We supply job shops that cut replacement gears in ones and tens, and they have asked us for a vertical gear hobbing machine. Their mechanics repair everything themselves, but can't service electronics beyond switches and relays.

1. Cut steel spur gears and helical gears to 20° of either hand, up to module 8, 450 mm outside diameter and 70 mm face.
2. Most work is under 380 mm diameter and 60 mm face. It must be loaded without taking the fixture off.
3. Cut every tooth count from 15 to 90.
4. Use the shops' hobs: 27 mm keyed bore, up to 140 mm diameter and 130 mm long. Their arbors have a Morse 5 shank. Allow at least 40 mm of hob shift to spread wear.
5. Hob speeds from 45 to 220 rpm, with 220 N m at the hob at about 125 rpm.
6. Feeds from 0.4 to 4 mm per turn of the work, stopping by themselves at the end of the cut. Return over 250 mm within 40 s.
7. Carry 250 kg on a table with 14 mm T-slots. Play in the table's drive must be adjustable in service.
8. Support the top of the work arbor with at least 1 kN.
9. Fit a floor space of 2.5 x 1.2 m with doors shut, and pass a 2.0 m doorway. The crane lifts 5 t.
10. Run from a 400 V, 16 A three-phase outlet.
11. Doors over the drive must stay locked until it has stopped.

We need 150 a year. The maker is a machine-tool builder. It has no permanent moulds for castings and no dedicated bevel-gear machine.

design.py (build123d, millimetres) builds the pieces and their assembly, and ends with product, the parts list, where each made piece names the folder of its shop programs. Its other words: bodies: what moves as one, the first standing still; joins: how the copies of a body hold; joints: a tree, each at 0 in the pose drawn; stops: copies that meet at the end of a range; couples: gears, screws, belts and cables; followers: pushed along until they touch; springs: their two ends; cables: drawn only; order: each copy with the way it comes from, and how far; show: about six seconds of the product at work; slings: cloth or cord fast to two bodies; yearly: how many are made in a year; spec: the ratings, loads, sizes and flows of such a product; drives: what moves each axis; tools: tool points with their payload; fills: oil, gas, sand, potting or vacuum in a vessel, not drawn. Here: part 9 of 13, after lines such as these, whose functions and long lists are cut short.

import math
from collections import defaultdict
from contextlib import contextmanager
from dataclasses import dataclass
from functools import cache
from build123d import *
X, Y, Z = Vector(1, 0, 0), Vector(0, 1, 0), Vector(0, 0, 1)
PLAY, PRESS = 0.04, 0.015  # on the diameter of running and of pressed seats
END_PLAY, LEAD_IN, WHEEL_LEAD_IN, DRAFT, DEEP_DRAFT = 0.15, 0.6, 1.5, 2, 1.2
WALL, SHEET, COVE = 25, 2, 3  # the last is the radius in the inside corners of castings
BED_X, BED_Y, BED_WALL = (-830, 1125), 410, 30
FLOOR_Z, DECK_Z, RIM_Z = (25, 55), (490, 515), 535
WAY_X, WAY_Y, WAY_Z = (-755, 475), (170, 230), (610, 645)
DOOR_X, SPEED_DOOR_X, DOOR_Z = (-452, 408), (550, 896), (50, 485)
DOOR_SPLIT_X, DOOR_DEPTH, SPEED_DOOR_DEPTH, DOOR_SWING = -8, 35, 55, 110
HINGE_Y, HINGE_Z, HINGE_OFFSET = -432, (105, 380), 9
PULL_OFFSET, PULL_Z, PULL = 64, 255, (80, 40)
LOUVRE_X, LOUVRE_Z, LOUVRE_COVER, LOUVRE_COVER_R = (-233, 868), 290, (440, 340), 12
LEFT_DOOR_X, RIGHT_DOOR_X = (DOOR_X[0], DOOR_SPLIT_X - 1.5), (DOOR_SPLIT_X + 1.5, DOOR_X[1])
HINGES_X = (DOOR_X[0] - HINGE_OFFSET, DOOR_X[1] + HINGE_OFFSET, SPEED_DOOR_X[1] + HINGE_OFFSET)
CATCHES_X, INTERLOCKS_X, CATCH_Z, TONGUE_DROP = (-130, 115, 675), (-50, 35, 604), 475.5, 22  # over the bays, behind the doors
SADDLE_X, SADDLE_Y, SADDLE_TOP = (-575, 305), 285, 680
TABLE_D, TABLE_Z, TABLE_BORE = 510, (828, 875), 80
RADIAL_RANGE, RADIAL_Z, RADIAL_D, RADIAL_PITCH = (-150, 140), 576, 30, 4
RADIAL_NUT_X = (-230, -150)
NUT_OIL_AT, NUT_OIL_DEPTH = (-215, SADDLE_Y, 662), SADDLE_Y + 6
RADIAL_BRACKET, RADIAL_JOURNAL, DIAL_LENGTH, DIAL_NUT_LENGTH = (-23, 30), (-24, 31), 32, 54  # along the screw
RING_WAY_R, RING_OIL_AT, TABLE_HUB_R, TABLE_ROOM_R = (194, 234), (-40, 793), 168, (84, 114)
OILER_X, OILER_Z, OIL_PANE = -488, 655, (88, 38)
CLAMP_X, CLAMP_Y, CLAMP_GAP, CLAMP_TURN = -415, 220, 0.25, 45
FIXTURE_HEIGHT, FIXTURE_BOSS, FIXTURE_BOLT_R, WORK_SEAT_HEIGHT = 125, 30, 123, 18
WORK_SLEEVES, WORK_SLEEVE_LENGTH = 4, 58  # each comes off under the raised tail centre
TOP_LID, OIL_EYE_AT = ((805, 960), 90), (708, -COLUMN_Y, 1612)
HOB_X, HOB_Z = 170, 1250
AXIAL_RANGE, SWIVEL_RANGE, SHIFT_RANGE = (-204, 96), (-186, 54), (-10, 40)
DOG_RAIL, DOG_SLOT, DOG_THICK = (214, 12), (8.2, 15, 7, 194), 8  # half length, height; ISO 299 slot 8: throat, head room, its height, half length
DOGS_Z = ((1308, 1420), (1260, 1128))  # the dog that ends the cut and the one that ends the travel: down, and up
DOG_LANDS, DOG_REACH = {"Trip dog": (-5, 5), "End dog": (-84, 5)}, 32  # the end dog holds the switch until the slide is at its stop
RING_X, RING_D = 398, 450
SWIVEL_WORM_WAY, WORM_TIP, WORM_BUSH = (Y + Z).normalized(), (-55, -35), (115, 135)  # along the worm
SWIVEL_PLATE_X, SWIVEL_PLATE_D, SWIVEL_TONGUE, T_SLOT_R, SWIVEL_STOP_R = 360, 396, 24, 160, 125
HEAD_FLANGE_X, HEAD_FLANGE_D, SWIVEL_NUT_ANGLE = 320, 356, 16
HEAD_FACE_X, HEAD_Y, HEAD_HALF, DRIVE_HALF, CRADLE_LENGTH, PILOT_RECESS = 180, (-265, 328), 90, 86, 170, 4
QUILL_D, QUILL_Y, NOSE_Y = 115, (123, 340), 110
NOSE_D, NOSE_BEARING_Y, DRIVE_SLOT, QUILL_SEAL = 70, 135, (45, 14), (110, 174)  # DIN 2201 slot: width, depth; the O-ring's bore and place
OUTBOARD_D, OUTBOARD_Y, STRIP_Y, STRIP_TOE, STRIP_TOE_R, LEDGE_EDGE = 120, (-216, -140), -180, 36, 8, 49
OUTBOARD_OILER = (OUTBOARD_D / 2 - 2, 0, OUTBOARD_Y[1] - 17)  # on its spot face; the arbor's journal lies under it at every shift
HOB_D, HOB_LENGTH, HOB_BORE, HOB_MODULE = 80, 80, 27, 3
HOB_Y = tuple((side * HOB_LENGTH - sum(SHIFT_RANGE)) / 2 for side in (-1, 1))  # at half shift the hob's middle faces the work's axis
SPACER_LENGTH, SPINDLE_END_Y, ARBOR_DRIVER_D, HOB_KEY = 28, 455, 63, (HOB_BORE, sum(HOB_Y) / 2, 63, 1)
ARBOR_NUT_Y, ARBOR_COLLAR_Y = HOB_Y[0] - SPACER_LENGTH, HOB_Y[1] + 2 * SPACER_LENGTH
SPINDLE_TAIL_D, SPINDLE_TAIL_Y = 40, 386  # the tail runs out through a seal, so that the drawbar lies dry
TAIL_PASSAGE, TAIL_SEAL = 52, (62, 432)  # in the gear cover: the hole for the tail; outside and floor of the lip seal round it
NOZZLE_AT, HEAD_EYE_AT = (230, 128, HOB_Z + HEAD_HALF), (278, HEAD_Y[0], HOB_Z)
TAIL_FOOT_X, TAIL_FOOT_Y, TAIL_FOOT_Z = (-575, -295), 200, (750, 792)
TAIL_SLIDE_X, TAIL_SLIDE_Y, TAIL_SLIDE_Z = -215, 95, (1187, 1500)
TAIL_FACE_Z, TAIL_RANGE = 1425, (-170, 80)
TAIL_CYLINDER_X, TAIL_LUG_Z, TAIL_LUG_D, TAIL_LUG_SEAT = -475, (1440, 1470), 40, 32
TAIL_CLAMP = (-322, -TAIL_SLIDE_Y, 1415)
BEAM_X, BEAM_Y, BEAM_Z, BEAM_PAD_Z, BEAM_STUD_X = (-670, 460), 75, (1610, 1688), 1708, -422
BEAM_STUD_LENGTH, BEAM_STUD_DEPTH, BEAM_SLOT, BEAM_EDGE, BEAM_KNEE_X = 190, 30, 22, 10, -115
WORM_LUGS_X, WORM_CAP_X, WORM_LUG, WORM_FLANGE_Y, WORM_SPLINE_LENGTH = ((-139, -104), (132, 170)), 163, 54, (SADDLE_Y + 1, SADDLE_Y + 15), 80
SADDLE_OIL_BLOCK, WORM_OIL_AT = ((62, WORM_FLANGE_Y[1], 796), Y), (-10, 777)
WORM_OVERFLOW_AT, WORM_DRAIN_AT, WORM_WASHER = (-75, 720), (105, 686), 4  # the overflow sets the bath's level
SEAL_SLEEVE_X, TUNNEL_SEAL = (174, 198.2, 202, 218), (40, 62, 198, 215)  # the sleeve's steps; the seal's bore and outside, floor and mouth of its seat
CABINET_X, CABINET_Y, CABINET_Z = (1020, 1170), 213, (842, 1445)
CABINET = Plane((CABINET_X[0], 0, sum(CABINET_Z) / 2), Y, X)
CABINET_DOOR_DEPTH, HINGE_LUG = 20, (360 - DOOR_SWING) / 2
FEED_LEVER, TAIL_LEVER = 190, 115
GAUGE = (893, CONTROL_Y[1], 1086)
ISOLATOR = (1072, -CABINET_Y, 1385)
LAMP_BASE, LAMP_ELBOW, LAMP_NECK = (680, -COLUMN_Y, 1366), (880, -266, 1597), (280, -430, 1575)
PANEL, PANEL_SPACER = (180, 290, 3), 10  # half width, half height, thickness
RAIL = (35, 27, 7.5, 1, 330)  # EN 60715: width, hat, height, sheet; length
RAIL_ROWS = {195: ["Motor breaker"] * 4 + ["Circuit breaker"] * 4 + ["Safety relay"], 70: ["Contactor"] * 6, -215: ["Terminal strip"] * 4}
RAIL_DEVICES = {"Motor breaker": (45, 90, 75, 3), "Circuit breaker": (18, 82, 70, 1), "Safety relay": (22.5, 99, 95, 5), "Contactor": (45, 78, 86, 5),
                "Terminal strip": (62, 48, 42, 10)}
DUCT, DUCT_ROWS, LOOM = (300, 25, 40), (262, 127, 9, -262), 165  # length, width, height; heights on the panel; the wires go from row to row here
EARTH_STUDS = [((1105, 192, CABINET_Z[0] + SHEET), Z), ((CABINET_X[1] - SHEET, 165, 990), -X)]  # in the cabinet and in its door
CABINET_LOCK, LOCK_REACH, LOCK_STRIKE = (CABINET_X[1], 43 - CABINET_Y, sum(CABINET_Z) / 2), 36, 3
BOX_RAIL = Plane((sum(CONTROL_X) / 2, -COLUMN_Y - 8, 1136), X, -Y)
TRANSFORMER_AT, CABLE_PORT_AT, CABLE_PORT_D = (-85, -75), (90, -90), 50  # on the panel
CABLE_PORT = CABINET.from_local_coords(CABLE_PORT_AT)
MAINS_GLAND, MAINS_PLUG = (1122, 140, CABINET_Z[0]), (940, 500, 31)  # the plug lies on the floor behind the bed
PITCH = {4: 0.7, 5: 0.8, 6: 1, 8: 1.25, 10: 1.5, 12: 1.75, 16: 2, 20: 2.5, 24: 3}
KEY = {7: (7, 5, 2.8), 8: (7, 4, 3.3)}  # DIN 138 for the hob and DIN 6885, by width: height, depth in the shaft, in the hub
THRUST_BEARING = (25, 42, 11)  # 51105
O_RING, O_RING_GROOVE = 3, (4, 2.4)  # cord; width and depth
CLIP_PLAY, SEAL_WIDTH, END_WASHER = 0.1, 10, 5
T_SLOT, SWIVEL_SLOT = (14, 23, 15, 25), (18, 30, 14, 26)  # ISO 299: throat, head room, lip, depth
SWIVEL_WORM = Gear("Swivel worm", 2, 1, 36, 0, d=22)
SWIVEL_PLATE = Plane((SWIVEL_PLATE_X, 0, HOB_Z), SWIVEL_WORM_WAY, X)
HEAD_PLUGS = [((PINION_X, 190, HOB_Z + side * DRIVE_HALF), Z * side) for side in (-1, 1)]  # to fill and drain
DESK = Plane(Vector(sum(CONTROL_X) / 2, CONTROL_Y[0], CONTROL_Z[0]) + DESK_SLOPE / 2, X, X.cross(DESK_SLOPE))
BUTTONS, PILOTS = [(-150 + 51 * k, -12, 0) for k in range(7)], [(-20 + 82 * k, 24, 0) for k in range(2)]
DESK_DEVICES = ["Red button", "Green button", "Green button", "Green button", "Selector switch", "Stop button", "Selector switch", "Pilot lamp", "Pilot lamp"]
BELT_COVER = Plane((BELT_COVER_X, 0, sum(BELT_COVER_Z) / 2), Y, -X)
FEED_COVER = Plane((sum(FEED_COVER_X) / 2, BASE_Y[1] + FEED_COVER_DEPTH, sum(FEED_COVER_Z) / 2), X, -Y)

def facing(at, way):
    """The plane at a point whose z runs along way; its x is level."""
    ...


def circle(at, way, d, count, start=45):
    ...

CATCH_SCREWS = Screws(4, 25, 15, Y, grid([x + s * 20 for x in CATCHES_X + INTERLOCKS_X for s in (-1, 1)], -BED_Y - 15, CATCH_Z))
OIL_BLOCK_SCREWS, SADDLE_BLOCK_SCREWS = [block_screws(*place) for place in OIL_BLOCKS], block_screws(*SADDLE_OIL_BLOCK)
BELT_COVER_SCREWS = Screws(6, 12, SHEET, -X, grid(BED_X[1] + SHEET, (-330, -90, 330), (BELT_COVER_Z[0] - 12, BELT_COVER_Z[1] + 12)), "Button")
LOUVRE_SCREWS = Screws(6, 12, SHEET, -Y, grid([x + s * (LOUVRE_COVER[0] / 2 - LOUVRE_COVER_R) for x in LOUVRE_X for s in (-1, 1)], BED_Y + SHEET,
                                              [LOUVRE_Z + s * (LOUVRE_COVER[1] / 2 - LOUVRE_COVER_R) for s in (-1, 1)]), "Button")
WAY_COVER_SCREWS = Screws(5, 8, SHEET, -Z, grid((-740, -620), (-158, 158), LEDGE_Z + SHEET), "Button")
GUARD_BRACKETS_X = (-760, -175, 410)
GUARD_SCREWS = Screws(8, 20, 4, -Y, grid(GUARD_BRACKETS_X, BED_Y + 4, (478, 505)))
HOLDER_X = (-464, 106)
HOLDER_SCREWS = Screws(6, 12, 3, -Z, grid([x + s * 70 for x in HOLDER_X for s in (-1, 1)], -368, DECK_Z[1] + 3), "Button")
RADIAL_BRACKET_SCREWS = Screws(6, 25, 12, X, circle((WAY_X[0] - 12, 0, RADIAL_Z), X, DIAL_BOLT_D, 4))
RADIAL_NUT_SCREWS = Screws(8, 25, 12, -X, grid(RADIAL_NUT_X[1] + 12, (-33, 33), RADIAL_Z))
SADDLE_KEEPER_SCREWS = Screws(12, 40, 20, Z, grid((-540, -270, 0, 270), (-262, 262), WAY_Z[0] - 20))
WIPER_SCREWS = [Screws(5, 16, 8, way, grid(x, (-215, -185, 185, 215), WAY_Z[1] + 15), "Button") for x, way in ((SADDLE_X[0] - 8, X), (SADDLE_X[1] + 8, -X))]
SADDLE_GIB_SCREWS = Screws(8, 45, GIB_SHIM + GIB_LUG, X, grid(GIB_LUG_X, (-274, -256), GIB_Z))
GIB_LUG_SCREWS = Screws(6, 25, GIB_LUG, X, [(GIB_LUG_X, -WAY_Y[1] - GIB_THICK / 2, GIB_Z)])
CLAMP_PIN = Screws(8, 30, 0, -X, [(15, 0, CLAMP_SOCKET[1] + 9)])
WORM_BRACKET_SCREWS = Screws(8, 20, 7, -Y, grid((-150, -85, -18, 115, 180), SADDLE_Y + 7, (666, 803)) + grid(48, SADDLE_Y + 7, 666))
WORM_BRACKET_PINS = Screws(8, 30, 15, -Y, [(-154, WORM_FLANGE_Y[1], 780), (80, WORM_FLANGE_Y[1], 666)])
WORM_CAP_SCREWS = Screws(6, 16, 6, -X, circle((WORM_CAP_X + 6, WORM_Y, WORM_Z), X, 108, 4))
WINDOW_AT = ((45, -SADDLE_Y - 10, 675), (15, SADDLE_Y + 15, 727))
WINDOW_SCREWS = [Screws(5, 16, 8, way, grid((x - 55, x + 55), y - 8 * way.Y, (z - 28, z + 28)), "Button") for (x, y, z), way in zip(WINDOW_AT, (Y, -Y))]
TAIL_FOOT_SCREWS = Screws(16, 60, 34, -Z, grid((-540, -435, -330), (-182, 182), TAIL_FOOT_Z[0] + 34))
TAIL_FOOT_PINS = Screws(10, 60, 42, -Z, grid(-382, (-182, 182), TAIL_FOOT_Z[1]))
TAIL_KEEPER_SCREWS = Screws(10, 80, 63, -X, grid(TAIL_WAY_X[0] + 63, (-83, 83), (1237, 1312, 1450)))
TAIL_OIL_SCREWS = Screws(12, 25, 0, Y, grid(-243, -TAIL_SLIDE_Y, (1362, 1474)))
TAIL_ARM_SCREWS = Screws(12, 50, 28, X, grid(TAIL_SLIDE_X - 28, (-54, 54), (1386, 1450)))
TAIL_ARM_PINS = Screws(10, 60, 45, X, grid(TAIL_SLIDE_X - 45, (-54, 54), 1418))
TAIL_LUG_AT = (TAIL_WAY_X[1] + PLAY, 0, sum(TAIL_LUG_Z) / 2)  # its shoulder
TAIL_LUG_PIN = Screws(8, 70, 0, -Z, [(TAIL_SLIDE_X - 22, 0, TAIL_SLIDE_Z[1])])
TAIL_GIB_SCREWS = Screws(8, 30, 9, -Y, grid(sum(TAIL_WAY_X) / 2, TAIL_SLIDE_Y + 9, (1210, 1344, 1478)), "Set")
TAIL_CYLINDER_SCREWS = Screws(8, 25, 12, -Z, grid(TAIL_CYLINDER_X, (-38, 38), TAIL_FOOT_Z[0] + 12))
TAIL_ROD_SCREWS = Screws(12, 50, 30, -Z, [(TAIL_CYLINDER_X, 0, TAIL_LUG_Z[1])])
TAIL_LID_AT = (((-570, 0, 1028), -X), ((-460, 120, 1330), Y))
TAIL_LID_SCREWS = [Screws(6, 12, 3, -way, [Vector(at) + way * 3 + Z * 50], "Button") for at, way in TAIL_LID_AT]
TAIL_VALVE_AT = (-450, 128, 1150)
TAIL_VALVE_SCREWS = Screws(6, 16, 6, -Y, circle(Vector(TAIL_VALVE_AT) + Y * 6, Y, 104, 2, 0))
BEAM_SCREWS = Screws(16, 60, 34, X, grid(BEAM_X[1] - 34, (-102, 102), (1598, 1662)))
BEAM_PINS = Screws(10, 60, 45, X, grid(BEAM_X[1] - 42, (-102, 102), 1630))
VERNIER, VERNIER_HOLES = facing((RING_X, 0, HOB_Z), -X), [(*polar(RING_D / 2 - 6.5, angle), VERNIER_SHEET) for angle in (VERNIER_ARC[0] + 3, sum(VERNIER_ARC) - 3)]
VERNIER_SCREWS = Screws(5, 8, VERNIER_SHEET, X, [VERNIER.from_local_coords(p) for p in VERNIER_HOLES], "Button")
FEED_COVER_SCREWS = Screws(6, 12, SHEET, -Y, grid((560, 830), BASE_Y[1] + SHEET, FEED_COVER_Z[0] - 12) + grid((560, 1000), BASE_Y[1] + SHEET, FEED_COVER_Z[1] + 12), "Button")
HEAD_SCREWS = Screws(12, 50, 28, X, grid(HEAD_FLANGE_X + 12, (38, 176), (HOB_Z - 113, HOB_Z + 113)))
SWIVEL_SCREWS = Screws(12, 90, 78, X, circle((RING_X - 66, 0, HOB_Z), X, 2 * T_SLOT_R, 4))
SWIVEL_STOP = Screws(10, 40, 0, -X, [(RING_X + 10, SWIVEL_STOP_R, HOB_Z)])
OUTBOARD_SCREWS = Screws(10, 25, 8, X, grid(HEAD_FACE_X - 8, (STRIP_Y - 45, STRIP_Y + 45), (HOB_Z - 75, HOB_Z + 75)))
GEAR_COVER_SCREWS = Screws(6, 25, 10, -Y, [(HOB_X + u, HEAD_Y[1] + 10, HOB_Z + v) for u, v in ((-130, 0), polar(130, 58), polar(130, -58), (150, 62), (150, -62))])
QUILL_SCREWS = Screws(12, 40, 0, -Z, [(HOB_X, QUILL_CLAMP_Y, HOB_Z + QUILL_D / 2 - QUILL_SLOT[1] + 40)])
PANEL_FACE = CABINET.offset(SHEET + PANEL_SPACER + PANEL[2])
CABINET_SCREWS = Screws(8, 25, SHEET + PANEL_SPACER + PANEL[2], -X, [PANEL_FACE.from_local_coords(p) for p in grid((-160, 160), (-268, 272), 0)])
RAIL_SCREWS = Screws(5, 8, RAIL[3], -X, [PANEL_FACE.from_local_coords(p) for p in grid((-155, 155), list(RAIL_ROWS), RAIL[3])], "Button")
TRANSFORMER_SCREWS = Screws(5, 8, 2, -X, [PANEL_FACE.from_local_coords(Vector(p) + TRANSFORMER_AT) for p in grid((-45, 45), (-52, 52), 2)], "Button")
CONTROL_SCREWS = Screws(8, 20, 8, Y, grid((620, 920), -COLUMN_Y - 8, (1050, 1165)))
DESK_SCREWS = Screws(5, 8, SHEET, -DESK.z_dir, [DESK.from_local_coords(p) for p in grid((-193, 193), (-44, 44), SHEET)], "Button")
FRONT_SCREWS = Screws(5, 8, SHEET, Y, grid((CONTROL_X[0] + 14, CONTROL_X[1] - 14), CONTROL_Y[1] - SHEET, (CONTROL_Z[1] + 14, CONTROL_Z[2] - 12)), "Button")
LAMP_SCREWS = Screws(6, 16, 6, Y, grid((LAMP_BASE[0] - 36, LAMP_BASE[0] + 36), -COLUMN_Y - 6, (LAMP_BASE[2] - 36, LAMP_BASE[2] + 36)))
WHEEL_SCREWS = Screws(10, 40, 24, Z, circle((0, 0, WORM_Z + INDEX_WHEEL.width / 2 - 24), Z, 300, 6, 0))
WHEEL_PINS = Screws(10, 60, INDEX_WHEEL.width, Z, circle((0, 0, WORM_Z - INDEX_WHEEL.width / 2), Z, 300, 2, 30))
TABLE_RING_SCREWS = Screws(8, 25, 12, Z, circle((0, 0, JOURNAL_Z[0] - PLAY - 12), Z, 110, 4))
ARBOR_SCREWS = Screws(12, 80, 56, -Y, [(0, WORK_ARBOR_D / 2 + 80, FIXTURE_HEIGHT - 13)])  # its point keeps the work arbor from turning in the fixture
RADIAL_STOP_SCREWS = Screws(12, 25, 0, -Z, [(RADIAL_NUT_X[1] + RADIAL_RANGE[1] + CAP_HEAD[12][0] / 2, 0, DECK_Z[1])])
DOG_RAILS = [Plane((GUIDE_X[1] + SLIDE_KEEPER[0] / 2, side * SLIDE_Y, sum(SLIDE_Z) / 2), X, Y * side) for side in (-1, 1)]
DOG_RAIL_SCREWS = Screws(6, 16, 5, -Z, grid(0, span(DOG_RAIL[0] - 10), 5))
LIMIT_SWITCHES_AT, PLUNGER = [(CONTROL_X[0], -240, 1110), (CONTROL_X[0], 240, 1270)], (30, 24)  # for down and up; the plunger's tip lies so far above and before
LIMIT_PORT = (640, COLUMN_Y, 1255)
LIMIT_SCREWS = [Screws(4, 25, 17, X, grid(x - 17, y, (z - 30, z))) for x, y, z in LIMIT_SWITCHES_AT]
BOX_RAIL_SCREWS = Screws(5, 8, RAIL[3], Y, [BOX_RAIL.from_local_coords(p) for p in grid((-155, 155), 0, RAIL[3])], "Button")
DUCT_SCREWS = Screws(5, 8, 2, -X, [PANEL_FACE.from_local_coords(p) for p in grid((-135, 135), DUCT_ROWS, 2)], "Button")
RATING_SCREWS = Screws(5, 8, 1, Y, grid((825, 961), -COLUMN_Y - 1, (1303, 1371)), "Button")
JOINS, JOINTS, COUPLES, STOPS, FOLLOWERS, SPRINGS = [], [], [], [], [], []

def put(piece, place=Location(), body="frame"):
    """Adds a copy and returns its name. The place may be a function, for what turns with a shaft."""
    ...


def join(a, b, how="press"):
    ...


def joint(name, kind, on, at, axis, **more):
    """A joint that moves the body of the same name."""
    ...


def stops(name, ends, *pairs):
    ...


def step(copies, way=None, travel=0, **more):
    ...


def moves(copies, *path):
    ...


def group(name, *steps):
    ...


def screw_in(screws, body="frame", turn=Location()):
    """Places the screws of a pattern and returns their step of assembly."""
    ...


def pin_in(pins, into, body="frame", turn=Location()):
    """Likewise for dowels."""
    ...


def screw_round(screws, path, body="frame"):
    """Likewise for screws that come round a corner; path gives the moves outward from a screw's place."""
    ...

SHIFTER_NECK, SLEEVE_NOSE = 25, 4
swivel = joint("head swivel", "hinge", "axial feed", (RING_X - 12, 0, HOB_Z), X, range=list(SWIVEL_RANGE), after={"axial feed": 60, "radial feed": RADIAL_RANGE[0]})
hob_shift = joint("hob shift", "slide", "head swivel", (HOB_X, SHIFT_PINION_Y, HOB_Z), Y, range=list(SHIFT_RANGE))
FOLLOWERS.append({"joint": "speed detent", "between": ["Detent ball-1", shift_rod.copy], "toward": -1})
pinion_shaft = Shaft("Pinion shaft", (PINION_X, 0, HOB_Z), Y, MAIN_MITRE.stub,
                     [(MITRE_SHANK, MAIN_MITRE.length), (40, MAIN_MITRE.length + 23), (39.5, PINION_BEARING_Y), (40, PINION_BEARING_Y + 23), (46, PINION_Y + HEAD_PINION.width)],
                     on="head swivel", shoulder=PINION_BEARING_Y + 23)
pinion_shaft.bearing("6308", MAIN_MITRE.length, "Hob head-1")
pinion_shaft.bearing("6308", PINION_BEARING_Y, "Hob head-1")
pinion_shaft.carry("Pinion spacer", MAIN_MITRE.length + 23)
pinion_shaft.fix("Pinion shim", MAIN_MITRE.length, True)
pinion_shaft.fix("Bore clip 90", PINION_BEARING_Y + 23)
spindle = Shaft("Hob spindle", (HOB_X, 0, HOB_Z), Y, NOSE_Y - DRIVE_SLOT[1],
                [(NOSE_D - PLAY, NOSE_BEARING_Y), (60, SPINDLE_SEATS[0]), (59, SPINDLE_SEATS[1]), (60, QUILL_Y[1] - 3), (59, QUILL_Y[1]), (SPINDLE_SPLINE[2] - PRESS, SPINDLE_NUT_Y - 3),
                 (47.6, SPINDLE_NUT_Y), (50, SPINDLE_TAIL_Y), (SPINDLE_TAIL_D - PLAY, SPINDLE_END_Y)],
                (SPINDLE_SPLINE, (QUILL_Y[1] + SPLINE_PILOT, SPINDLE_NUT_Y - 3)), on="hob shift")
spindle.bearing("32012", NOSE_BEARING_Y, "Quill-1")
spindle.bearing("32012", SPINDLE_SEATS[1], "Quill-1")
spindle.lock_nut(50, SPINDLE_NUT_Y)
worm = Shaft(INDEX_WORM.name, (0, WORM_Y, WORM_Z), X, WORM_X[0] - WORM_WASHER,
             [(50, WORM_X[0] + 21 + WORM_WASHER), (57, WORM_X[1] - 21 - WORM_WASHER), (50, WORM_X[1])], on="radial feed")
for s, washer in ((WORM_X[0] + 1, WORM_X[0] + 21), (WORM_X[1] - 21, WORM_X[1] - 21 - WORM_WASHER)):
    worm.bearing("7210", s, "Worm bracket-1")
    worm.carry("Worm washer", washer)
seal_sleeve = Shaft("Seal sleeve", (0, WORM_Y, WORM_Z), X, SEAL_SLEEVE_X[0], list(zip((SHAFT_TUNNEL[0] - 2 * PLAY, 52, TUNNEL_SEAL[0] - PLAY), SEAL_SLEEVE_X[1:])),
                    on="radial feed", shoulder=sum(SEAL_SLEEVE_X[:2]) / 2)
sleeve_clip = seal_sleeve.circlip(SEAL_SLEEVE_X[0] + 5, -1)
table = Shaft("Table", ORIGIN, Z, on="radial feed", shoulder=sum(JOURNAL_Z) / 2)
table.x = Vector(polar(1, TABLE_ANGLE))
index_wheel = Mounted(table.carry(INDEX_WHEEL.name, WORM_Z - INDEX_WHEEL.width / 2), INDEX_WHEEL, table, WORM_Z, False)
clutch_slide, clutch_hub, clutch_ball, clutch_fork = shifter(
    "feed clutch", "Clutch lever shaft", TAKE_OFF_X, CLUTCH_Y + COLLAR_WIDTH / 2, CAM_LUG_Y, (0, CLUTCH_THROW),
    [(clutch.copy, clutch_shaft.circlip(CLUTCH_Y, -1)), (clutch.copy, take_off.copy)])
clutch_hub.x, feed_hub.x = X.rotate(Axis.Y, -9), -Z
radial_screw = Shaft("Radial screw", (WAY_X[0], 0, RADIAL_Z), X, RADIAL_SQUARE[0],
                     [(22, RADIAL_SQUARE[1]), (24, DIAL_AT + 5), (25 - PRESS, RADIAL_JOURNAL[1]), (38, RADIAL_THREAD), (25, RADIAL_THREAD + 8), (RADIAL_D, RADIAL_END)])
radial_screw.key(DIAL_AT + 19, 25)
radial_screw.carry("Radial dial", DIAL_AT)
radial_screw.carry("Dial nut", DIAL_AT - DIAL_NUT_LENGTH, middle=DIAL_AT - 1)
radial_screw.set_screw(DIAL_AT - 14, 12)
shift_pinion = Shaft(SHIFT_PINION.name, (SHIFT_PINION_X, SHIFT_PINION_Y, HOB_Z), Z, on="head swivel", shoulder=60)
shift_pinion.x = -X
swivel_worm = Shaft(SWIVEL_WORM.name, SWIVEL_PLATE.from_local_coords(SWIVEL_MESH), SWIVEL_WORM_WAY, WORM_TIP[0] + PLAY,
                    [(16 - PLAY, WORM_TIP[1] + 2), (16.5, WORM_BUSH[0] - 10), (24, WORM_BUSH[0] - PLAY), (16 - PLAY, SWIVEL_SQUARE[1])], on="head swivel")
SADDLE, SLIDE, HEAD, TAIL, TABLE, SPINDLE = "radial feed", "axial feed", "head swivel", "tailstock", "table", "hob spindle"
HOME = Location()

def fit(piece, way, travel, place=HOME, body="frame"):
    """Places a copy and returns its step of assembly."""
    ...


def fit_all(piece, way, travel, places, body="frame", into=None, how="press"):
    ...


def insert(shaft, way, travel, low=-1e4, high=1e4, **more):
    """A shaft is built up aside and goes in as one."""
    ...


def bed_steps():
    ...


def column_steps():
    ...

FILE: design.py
def saddle_steps():
    turn, screw_end = table.place(0)(), facing(radial_screw.at, X)
    saddle = group(
        "saddle", step(put("Saddle", HOME, SADDLE)), step(join(put("Table bush", HOME, SADDLE), "Saddle-1"), Z, 170),
        group("table", step(table.copy), step(index_wheel.copy, -Z, 110), pin_in(WHEEL_PINS, table.copy, TABLE, turn), screw_in(WHEEL_SCREWS, TABLE, turn)), step("@table", Z, 180),
        fit("Table ring", -Z, 60, turn, TABLE), screw_in(TABLE_RING_SCREWS, TABLE, turn),
        step(seal_sleeve.copy, X, 140), moves(sleeve_clip, X * -10, Y * 120), fit_all("Lip seal 40x62", X, 110, [facing(seal_sleeve.point(TUNNEL_SEAL[3]), -X)], SADDLE, "Saddle-1"),
        group("worm bracket", step(put("Worm bracket", HOME, SADDLE)), *insert(worm, X, 330),
              fit("Worm bearing cap", X, 15, facing(worm.point(WORM_CAP_X), X), SADDLE), screw_in(WORM_CAP_SCREWS, SADDLE), fit("Worm shim", -Y, 130, HOME, SADDLE)),
        step("@worm bracket", Y, 140), pin_in(WORM_BRACKET_PINS, "Saddle-1", SADDLE), screw_in(WORM_BRACKET_SCREWS, SADDLE),
        fit("Oil block", Y, 20, facing(*SADDLE_OIL_BLOCK), SADDLE), screw_in(SADDLE_BLOCK_SCREWS, SADDLE),
        fit_all("Oil fitting", Y, 12, [facing((x, WORM_FLANGE_Y[1], z), Y) for x, z in (RING_OIL_AT, WORM_OIL_AT, WORM_OVERFLOW_AT)], SADDLE),
        fit("Drain plug", Y, 16, facing((WORM_DRAIN_AT[0], WORM_FLANGE_Y[1], WORM_DRAIN_AT[1]), Y), SADDLE),
        *(s for at, screws in zip(WINDOW_AT, WINDOW_SCREWS)
          for s in (step([put(piece, facing(at, -screws.way), SADDLE) for piece in ("Oil window", "Oil window pane")], -screws.way, 20), screw_in(screws, SADDLE))),
        fit("Radial nut", X, 90, facing((RADIAL_NUT_X[1], 0, RADIAL_Z), -X), SADDLE), screw_in(RADIAL_NUT_SCREWS, SADDLE),
        fit("Oil fitting", Y, 12, facing(NUT_OIL_AT, Y), SADDLE),
        fit_all("Clamp pad", -Z, 45, [Pos(CLAMP_X, side * CLAMP_Y, WAY_Z[1]) for side in (-1, 1)], SADDLE),
        *(fit("Oil nipple", Y * side, 12, facing((OILER_X, side * SADDLE_Y, OILER_Z), Y * side), SADDLE) for side in (-1, 1)))
    thrust = []
    for end, way in zip(RADIAL_JOURNAL, (1, -1)):
        rings = facing(radial_screw.point(end), X * way)
        thrust.append(step([put("Thrust shaft ring", rings, radial_screw.body), put("Thrust housing ring", rings.offset(THRUST_BEARING[2] - 4))], -X, 200))
    levers = []
    for name, side, angle in (("front clamp", -1, 0), ("rear clamp", 1, 130)):
        at = (CLAMP_X, side * CLAMP_Y, WAY_Z[1] + 6 + CLAMP_GAP)
        joint(name, "screw", SADDLE, at, Z, range=[-CLAMP_TURN, 0], pitch=PITCH[16])
        turned_to = Pos(at) * Rot(0, 0, angle)
        screw = put("Clamp screw", turned_to, name)
        levers += [step(screw, Z, 40), fit("Clamp lever", Z, 25, turned_to, name), pin_in(CLAMP_PIN, screw, name, turned_to)]
    return [
        saddle, moves("@saddle", X * -400, Z * 300),
        fit("Saddle keeper", Y, 60, HOME, SADDLE), fit("Saddle keeper", -Y, 60, Pos(sum(SADDLE_X), 0, 0) * Rot(0, 0, 180), SADDLE), screw_in(SADDLE_KEEPER_SCREWS, SADDLE),
        fit("Saddle gib", -X, 900, HOME, SADDLE), fit("Gib shim", -X, 20, HOME, SADDLE), fit("Gib lug", -X, 20, HOME, SADDLE),
        screw_in(GIB_LUG_SCREWS, SADDLE), screw_in(SADDLE_GIB_SCREWS, SADDLE),
        *(s for x, screws in zip(SADDLE_X, WIPER_SCREWS)
          for s in (fit_all("Way wiper", -screws.way, 20, [facing((x, side * sum(WAY_Y) / 2, WAY_Z[1] + 15), -screws.way) for side in (-1, 1)], SADDLE), screw_in(screws, SADDLE))),
        step(radial_screw.copy, -X, 820), thrust[1], fit("Radial bracket", -X, 200, screw_end), screw_in(RADIAL_BRACKET_SCREWS), thrust[0],
        *radial_screw.fit(),
        fit("Way cover", -X, 370), screw_in(WAY_COVER_SCREWS), *levers,
    ]


def head_steps():
    on_spindle, axis, seal, middle = spindle.place, facing(spindle.at, Y), QUILL_SEAL, sum(QUILL_Y) / 2
    nose_bearing = spindle.fit(high=middle)[0]["put"]
    quill = group("quill", step(put("Quill", Plane(spindle.at, X, Y), "hob shift")), step(nose_bearing, -Y, 50),
                  fit_all(f"Lip seal {NOSE_D}x95", -Y, 20, [axis.offset(QUILL_Y[0] + 1)], "hob shift", "Quill-1"), step(spindle.copy, -Y, 340), *spindle.fit(middle, QUILL_Y[1]),
                  fit(f"O-ring {seal[0]}", -Y, 90, axis.offset(seal[1] + O_RING_GROOVE[0] / 2), "hob shift"))
    clamp, stop_pin = screw_in(QUILL_SCREWS, HEAD), pin_in(SWIVEL_STOP, "Swivel plate-1", HEAD)
    stops("hob shift", SHIFT_RANGE, ("Quill-1", clamp["put"][0]))
    hob_shift["holds_by"] = [clamp["put"][0], "Quill-1"]
    head = group(
        "head", step(put("Hob head", HOME, HEAD)), fit("Swivel plate", X, 30, SWIVEL_PLATE, HEAD), screw_in(HEAD_SCREWS, HEAD), stop_pin,
        fit_all("Dowel 8x30", X, 26, [facing(p, X) for p in circle((RING_X - 20, 0, HOB_Z), X, 2 * T_SLOT_R, 4, 45 + SWIVEL_NUT_ANGLE / 2)], HEAD, "Swivel plate-1"),
        *insert(pinion_shaft, Y, 320, high=pinion_shaft.shoulder), *pinion_shaft.fit(pinion_shaft.shoulder),
        quill, step("@quill", Y, 240), *spindle.fit(QUILL_Y[1]), clamp,
        step(shift_pinion.copy, Z, 200), fit("Nut M12", -Z, 25, shift_pinion.place(-DRIVE_HALF - END_PLAY, True), shift_pinion.body),
        fit("Head gear cover", Y, 135, HOME, HEAD), screw_in(GEAR_COVER_SCREWS, HEAD),
        fit_all(f"Lip seal {SPINDLE_TAIL_D}x{TAIL_SEAL[0]}", Y, 45, [facing(spindle.point(TAIL_SEAL[1] + SEAL_WIDTH), -Y)], HEAD, "Head gear cover-1"),
        fit("Oil eye", -Y, 16, facing(HEAD_EYE_AT, -Y), HEAD), *(fit("Drain plug", way, 16, facing(at, way), HEAD) for at, way in HEAD_PLUGS))
    stops(HEAD, SWIVEL_RANGE, (*stop_pin["put"], "Hob slide-1"))
    swivel["holds_by"] = ["Swivel plate-1", "Hob slide-1"]
    arbor = group(
        "hob arbor", step(put("Hob arbor", on_spindle(0), SPINDLE)), *(fit("Arbor spacer", -Y, 320, on_spindle(HOB_Y[1] + k * SPACER_LENGTH), SPINDLE) for k in (1, 0)),
        fit("Key 7x63", spindle.x, 7, on_spindle(sum(HOB_Y) / 2, out=HOB_BORE / 2 - KEY[7][1]), SPINDLE), fit("Hob", -Y, 290, on_spindle(sum(HOB_Y) / 2), SPINDLE),
        fit("Arbor spacer", -Y, 220, on_spindle(ARBOR_NUT_Y), SPINDLE), fit("Nut M24x1.5", -Y, 160, on_spindle(ARBOR_NUT_Y, True), SPINDLE))
    strips = [Plane((HEAD_FACE_X, STRIP_Y, HOB_Z + side * 75), -Y * side, -X) for side in (-1, 1)]
    return [
        fit("Swivel vernier", -X, 20, VERNIER, SLIDE), screw_in(VERNIER_SCREWS, SLIDE), head, step("@head", -X, 110), screw_in(SWIVEL_SCREWS, HEAD),
        step(swivel_worm.copy, SWIVEL_WORM_WAY, 240, lead=math.pi * SWIVEL_WORM.module, at=list(swivel_worm.at)),
        fit_all("Swivel worm bush", SWIVEL_WORM_WAY, 70, [facing(swivel_worm.point(WORM_BUSH[0]), SWIVEL_WORM_WAY)], HEAD, "Swivel plate-1", "glue"),
        arbor, step("@hob arbor", -Y, 530), fit("Drawbar", Y, 335, on_spindle(SPINDLE_END_Y), SPINDLE),
        group("outboard bearing", step(put("Outboard bearing", axis, HEAD)),
              fit_all("Outboard bush", -Y, 130, [facing((HOB_X, OUTBOARD_Y[0], HOB_Z), Y)], HEAD, "Outboard bearing-1"),
              fit("Oil nipple", -X, 12, facing(axis.from_local_coords(OUTBOARD_OILER), -X), HEAD)),
        step("@outboard bearing", -Y, 170), fit_all("Clamp strip", -X, 70, strips, HEAD), screw_in(OUTBOARD_SCREWS, HEAD), fit("Coolant nozzle", Z, 20, Pos(NOZZLE_AT), HEAD),
    ]


def lever(piece, length, hub, body):
    """A rod with its knob, screwed into a hub; hub is the plane at the mouth of the thread."""
    return [fit(piece, hub.z_dir, 16, hub, body), fit("Lever knob", hub.z_dir, 24, hub.offset(length), body)]


def work_steps():
    top = Plane((0, 0, TABLE_Z[1]), table.x, Z)
    seat, bolts = top.offset(FIXTURE_HEIGHT), [top.shift_origin(top.from_local_coords((0, side * FIXTURE_BOLT_R))) for side in (-1, 1)]
    clamp = Plane(TAIL_CLAMP, (-Z).rotate(Axis.Y, -14), -Y)
    joint("tail clamp", "screw", TAIL, TAIL_CLAMP, Y, range=[-CLAMP_TURN, 0], pitch=PITCH[16])
    stud = Plane((BEAM_STUD_X, 0, BEAM_PAD_Z))
    joint("beam clamp", "screw", SADDLE, stud.offset(45).origin, Z, range=[-360 * CLAMP_GAP / PITCH[20], 0], pitch=PITCH[20])
    slide = group("tailstock slide", step(put("Tailstock slide", HOME, TAIL)), fit("Tail lug", -X, 50, Plane(TAIL_LUG_AT, Y, X), TAIL),
                  pin_in(TAIL_LUG_PIN, "Tailstock slide-1", TAIL), fit("Tailstock arm", X, 30, HOME, TAIL), pin_in(TAIL_ARM_PINS, "Tailstock arm-1", TAIL),
                  screw_in(TAIL_ARM_SCREWS, TAIL), fit_all("Tail centre", -Z, 75, [Pos(0, 0, TAIL_FACE_Z)], TAIL, "Tailstock arm-1"))
    stops(TAIL, TAIL_RANGE, ("Tail lug-1", "Tailstock column-1"))
    valve = [put(piece, facing(TAIL_VALVE_AT, Y), body) for piece, body in (("Tailstock valve", SADDLE), ("Tailstock valve handle", "tailstock valve"))]
    joint("tailstock valve", "hinge", SADDLE, Vector(TAIL_VALVE_AT) + Y * 40, Y, range=[-45, 45], holds_by=valve)
    plug = join(put("Table plug", top, TABLE), table.copy, "rests")
    return [
        step(plug, Z, 25),
        group("fixture", step(put("Fixture base", top, TABLE)), fit("Work arbor", Z, 65, seat, TABLE), fit("Nut M24x1.5", -Z, 110, facing(seat.offset(-FIXTURE_BOSS).origin, -Z), TABLE),
              fit("Work seat", Z, 380, seat, TABLE), *(fit("Work sleeve", Z, 360, seat.offset(WORK_SEAT_HEIGHT + k * WORK_SLEEVE_LENGTH), TABLE) for k in range(WORK_SLEEVES)),
              fit("Work nut", Z, 125, seat.offset(WORK_SEAT_HEIGHT + WORK_SLEEVES * WORK_SLEEVE_LENGTH), TABLE)),
        *(fit("T-bolt M12x50", top.y_dir * side, 150, bolt.offset(-T_SLOT[2]), TABLE) for side, bolt in zip((-1, 1), bolts)),
        moves("@fixture", (0, 0, 45), (-400, 0, 0)), fit_all("Nut M12", Z, 22, [bolt.offset(18) for bolt in bolts], TABLE), screw_in(ARBOR_SCREWS, TABLE, top.location),
        step([put("Tail cylinder", Pos(TAIL_CYLINDER_X, 0, TAIL_FOOT_Z[0]), SADDLE), put("Tail rod", Pos(TAIL_CYLINDER_X, 0, TAIL_LUG_Z[0]), TAIL)], Z, 50),
        screw_in(TAIL_CYLINDER_SCREWS, SADDLE),
        group("tailstock", step(put("Tailstock column", HOME, SADDLE)), slide, step("@tailstock slide", X, 250),
              fit("Tail gib", Z, 430, HOME, TAIL), screw_in(TAIL_GIB_SCREWS, TAIL),
              fit_all("Nut M8", Y, 15, [facing((x, TAIL_SLIDE_Y, z), Y) for x, _, z in TAIL_GIB_SCREWS.points], TAIL),
              fit("Front tail keeper", -Y, 80, HOME, TAIL), fit("Rear tail keeper", Y, 80, HOME, TAIL), screw_in(TAIL_KEEPER_SCREWS, TAIL), screw_in(TAIL_OIL_SCREWS, TAIL),
              fit("Tail clamp screw", -Y, 50, clamp, "tail clamp"), *lever("Tail clamp lever", TAIL_LEVER, facing(clamp.from_local_coords((25, 0, 22)), clamp.x_dir), "tail clamp"),
              *(s for (at, way), screws in zip(TAIL_LID_AT, TAIL_LID_SCREWS) for s in (fit("Round lid", way, 20, facing(at, way), SADDLE), screw_in(screws, SADDLE))),
              step(valve, Y, 20), screw_in(TAIL_VALVE_SCREWS, SADDLE)),
        step("@tailstock", Z, 720), pin_in(TAIL_FOOT_PINS, "Saddle-1", SADDLE), *screw_round(TAIL_FOOT_SCREWS, lambda p: (Z * 75, Y * p.Y), SADDLE), screw_in(TAIL_ROD_SCREWS, TAIL),
        fit("Beam", Z, 120), pin_in(BEAM_PINS, "Column-1"), *screw_round(BEAM_SCREWS, lambda p: (X * -75, Y * 2 * p.Y)),
        fit("Beam stud", Z, 150, Pos(BEAM_STUD_X, 0, BEAM_Z[0] - BEAM_STUD_DEPTH + BEAM_STUD_LENGTH), SADDLE),
        fit("Beam washer", Z, 70, stud, SADDLE), fit("Nut M20", Z, 40, stud.offset(36 + CLAMP_GAP), "beam clamp"),
    ]


def hung(name, piece, place, pin, pins, tab, swing, holder=None, **more):
    """A door on two lift-off hinges; tab is the way from their axis to the door's edge."""
    door_copy, pin_copies = put(piece, place, name), [put(pin, p) for p in pins]
    knuckles = fit_all("Hinge knuckle", -tab, 20, [Plane(p.origin, tab, Z) for p in pins], name, door_copy, "weld")
    reach = sorted((0, swing * DOOR_SWING))
    joint(name, "hinge", "frame", pins[0].origin + Z * 45, Z, range=reach, lifts_off=True, **more)
    stops(name, reach, (knuckles["put"][0], pin_copies[0]))
    if holder:
        for copy in pin_copies:
            join(copy, holder, "weld")
    return step(pin_copies, Y if holder else -Y, 20), group(name, step(door_copy), knuckles)


def on_rail(rail, plane, row, along):
    """Devices are clipped on side by side."""
    copies = []
    for name in row:
        copies.append(join(put(name, plane.location * Pos(along, 0, RAIL[2])), rail, "snap"))
        along += RAIL_DEVICES[name][0] + 1
    return step(copies, plane.z_dir, 100)


def switchgear():
    rows = [PANEL_FACE.shift_origin(PANEL_FACE.from_local_coords((0, height))) for height in RAIL_ROWS]
    rails = fit_all("Mounting rail", X, 20, rows)
    return group("switchgear", step(put("Mounting panel", PANEL_FACE)), rails, screw_in(RAIL_SCREWS),
                 fit_all("Wiring duct", X, 20, [PANEL_FACE.location * Pos(0, height) for height in DUCT_ROWS]), screw_in(DUCT_SCREWS),
                 *(on_rail(*row, -145) for row in zip(rails["put"], rows, RAIL_ROWS.values())),
                 fit("Transformer", X, 110, PANEL_FACE.location * Pos(TRANSFORMER_AT)), screw_in(TRANSFORMER_SCREWS))


def limit_switch(name, at, screws, rail, heights):
    """Its plunger is pressed by either of two dogs, which are set along a rail on a keeper of the hob slide."""
    out, places = rail.z_dir, [rail.shift_origin((rail.origin.X, rail.origin.Y, z)) for z in heights]
    unit = group(f"{name} rail", step(put("Dog rail", rail, SLIDE)), fit_all("T-nut M6", -out, 15, [place.offset(DOG_SLOT[2]) for place in places], SLIDE))
    dogs = [put(piece, place.offset(DOG_RAIL[1]), SLIDE) for piece, place in zip(DOG_LANDS, places)]
    switch = [put("Limit switch", facing(at, -X)), put("Limit plunger", facing(at, -X), name)]
    joint(name, "slide", "frame", Vector(at) + (-12, 0, PLUNGER[0]), X, range=[0, 4])
    FOLLOWERS.append({"joint": name, "between": [switch[1], *dogs], "toward": -1})
    return (step(switch, out, 70), *screw_round(screws, lambda p: (X * -30, out * 60)), unit, step(f"@{name} rail", out, 30), screw_in(DOG_RAIL_SCREWS, SLIDE, rail.location),
            step(dogs, out, 30), fit_all("Cap screw M6x16", out, 20, [place.offset(DOG_RAIL[1] + DOG_THICK) for place in places], SLIDE))


def cabinet_steps():
    rim, name = CABINET_X[1] - CABINET_DOOR_DEPTH, "cabinet door"
    hinges = [Plane((rim + 6, CABINET_Y + HINGE_OFFSET, z), Y, Z) for z in (920, 1300)]
    pins, door = hung(name, "Cabinet door", Plane((CABINET_X[1], 0, CABINET.origin.Z), Y, -X), "Cabinet hinge pin", hinges, -Y, 1, "Cabinet-1", after={"cabinet lock": 90})
    lock = [put("Cabinet lock", facing(CABINET_LOCK, X), name), put("Lock cam", facing(CABINET_LOCK, X), "cabinet lock")]
    joint("cabinet lock", "hinge", name, Vector(CABINET_LOCK) - X * 10, X, range=[0, 90], holds_by=lock)
    door["steps"] += [step(lock[0], X, 25), fit("Ring nut M22", -X, 25, facing(CABINET_LOCK, -X).offset(SHEET), name), step(lock[1], -X, 30),
                      fit_all("Earth stud", -X, 30, [facing(*EARTH_STUDS[1])], name, "Cabinet door-1", "weld")]
    strike = facing((CABINET_X[1] - LOCK_REACH, SHEET - CABINET_Y, CABINET_LOCK[2]), X)
    return [
        group("cabinet", step(put("Cabinet", CABINET)), pins, fit_all("Lock strike", X, 40, [strike], into="Cabinet-1", how="weld"),
              fit_all("Earth stud", X, 70, [facing(*EARTH_STUDS[0])], into="Cabinet-1", how="weld")), step("@cabinet", X, 120),
        fit("Multiple gland", X, 150, facing(CABLE_PORT, X).offset(SHEET)),
        fit_all("Panel spacer", X, 140, [facing(p, -X).offset(PANEL[2]) for p in CABINET_SCREWS.points]), switchgear(), step("@switchgear", X, 140), screw_in(CABINET_SCREWS),
        moves(put("Cable gland", facing(MAINS_GLAND, -Z)), Z * -15, X * 100), moves(put("Ring nut M22", Plane(MAINS_GLAND).offset(SHEET)), Z * 12, X * 100),
        step([put(piece, facing(ISOLATOR, -Y)) for piece in ("Isolator", "Isolator knob")], -Y, 50), moves(put("Ring nut M22", facing(ISOLATOR, Y).offset(SHEET)), Y * 50, X * 120),
        fit_all("Cabinet seal", X, 30, [CABINET.offset(rim - CABINET_X[0])], into="Cabinet-1", how="glue"), door, moves("@" + name, (0, 0, 27), (70, 0, 0)),
    ]

def skin_steps():
    doors = [fit_all(piece, -Y, 20, [facing((x, -BED_Y, CATCH_Z), -Y) for x in xs]) for piece, xs in (("Door catch", CATCHES_X), ("Door switch", INTERLOCKS_X))]
    doors.append(screw_in(CATCH_SCREWS))
    leaves = (("Left door", LEFT_DOOR_X, DOOR_DEPTH, -1), ("Right door", RIGHT_DOOR_X, DOOR_DEPTH, 1), ("Speed door", SPEED_DOOR_X, SPEED_DOOR_DEPTH, 1))
    for (piece, xs, depth, swing), x, switch_x in zip(leaves, HINGES_X, INTERLOCKS_X):
        name, face = piece.lower(), Plane((sum(xs) / 2, -BED_Y - depth, sum(DOOR_Z) / 2), X, Y)
        pins, leaf = hung(name, piece, face, "Left hinge pin" if swing < 0 else "Right hinge pin", [Plane((x, HINGE_Y, z)) for z in HINGE_Z], X * -swing, swing)
        if depth == DOOR_DEPTH:
            leaf["steps"].append(fit_all("Door pull", -Y, 25, [Plane((DOOR_SPLIT_X + swing * PULL_OFFSET, face.origin.Y, PULL_Z), X, Y)], name, f"{piece}-1"))
        else:
            leaf["steps"].append(fit_all("Door strike", Y, 60, [HOME], name, f"{piece}-1", "weld"))
        tongue = facing((switch_x, SHEET - BED_Y - DOOR_DEPTH, CATCH_Z - TONGUE_DROP), Y)
        leaf["steps"].append(fit_all("Lock tongue", Y, 60, [tongue], name, f"{piece}-1" if depth == DOOR_DEPTH else "Door strike-1", "weld"))
        doors += [pins, leaf, {**moves("@" + name, (0, 0, 27), (0, -70, 0)), "turn": {"at": [x, HINGE_Y, 0], "axis": list(Z), "angle": 15 * swing}}]
    rail = put("Mounting rail", BOX_RAIL)
    lever_hub = Plane(clutch_hub.point(-SHIFTER_NECK - PLAY - 35) + clutch_hub.x * 29, Y, clutch_hub.x)
    return [
        *doors,
        *cabinet_steps(),
        fit("Control box", -Y, 60), screw_in(CONTROL_SCREWS), step(rail, -Y, 100), screw_in(BOX_RAIL_SCREWS), on_rail(rail, BOX_RAIL, ["Terminal strip"] * 2, -140),
        group("gauge plate", step(put("Gauge plate")), fit("Pressure gauge", -Y, 40, facing(GAUGE, -Y).offset(SHEET)), fit("Ring nut M63", Y, 40, facing(GAUGE, Y))),
        step("@gauge plate", -Y, 60), screw_in(FRONT_SCREWS),
        group("desk", step(put("Button plate", DESK)),
              step([put(piece, DESK.offset(SHEET).location * Pos(at)) for piece, at in zip(DESK_DEVICES, BUTTONS + PILOTS)], DESK.z_dir, 50),
              fit_all("Ring nut M22", -DESK.z_dir, 50, [DESK.offset(-6).location * Pos(at) for at in BUTTONS + PILOTS])),
        step("@desk", DESK.z_dir, 70), screw_in(DESK_SCREWS),
        *(s for switch in zip(("lower limit", "upper limit"), LIMIT_SWITCHES_AT, LIMIT_SCREWS, DOG_RAILS, DOGS_Z) for s in limit_switch(*switch)),
        fit("Cable gland", Y, 15, facing(LIMIT_PORT, Y)),
        *lever("Feed lever", FEED_LEVER, lever_hub, clutch_hub.body),
        step(join(put("Folding cover"), "Column-1", "glue"), in_place="opened"),  # its end plates are stuck under the crown and on the slide's bracket
        fit("Flow indicator", -Y, 20, facing(OIL_EYE_AT, -Y)), fit("Rating plate", -Y, 20), screw_in(RATING_SCREWS), fit("Work lamp", -Y, 60, Pos(LAMP_BASE)),
        *screw_round(LAMP_SCREWS, lambda p: (Y * -22, X * (p.X - LAMP_BASE[0]), Y * -200)),
        fit("Belt cover", X, 100, BELT_COVER), screw_in(BELT_COVER_SCREWS), fit("Feed gear cover", Y, 130, FEED_COVER), screw_in(FEED_COVER_SCREWS),
        fit_all("Louvred cover", Y, 20, [facing((x, BED_Y, LOUVRE_Z), Y) for x in LOUVRE_X]), screw_in(LOUVRE_SCREWS),
        fit_all("Screen holder", Z, 60, [Pos(x, HOLDER_SCREWS.points[0][1], DECK_Z[1]) for x in HOLDER_X]), screw_in(HOLDER_SCREWS),
        group("splash guard", step(put("Splash guard")), fit_all("Left guard side", -X, 40, [HOME], into="Splash guard-1", how="weld"),
              fit_all("Right guard side", X, 40, [HOME], into="Splash guard-1", how="weld"),
              fit_all("Guard bracket", -Z, 80, [Pos(x, 0, 0) for x in GUARD_BRACKETS_X], into="Splash guard-1", how="weld")),
        step("@splash guard", Y, 200), screw_in(GUARD_SCREWS), fit("Mains plug", Y, 200, facing(MAINS_PLUG, -X)),
    ]


radial_stop = screw_in(RADIAL_STOP_SCREWS)
stops(SADDLE, RADIAL_RANGE, ("Radial nut-1", radial_screw.copy), ("Saddle-1", radial_stop["put"][0]))
stops(SLIDE, AXIAL_RANGE, ("Slide keeper-1", "Column-1"), ("Hob slide-1", "Column-1"))
ORDER = bed_steps() + column_steps() + saddle_steps() + head_steps() + work_steps() + skin_steps()
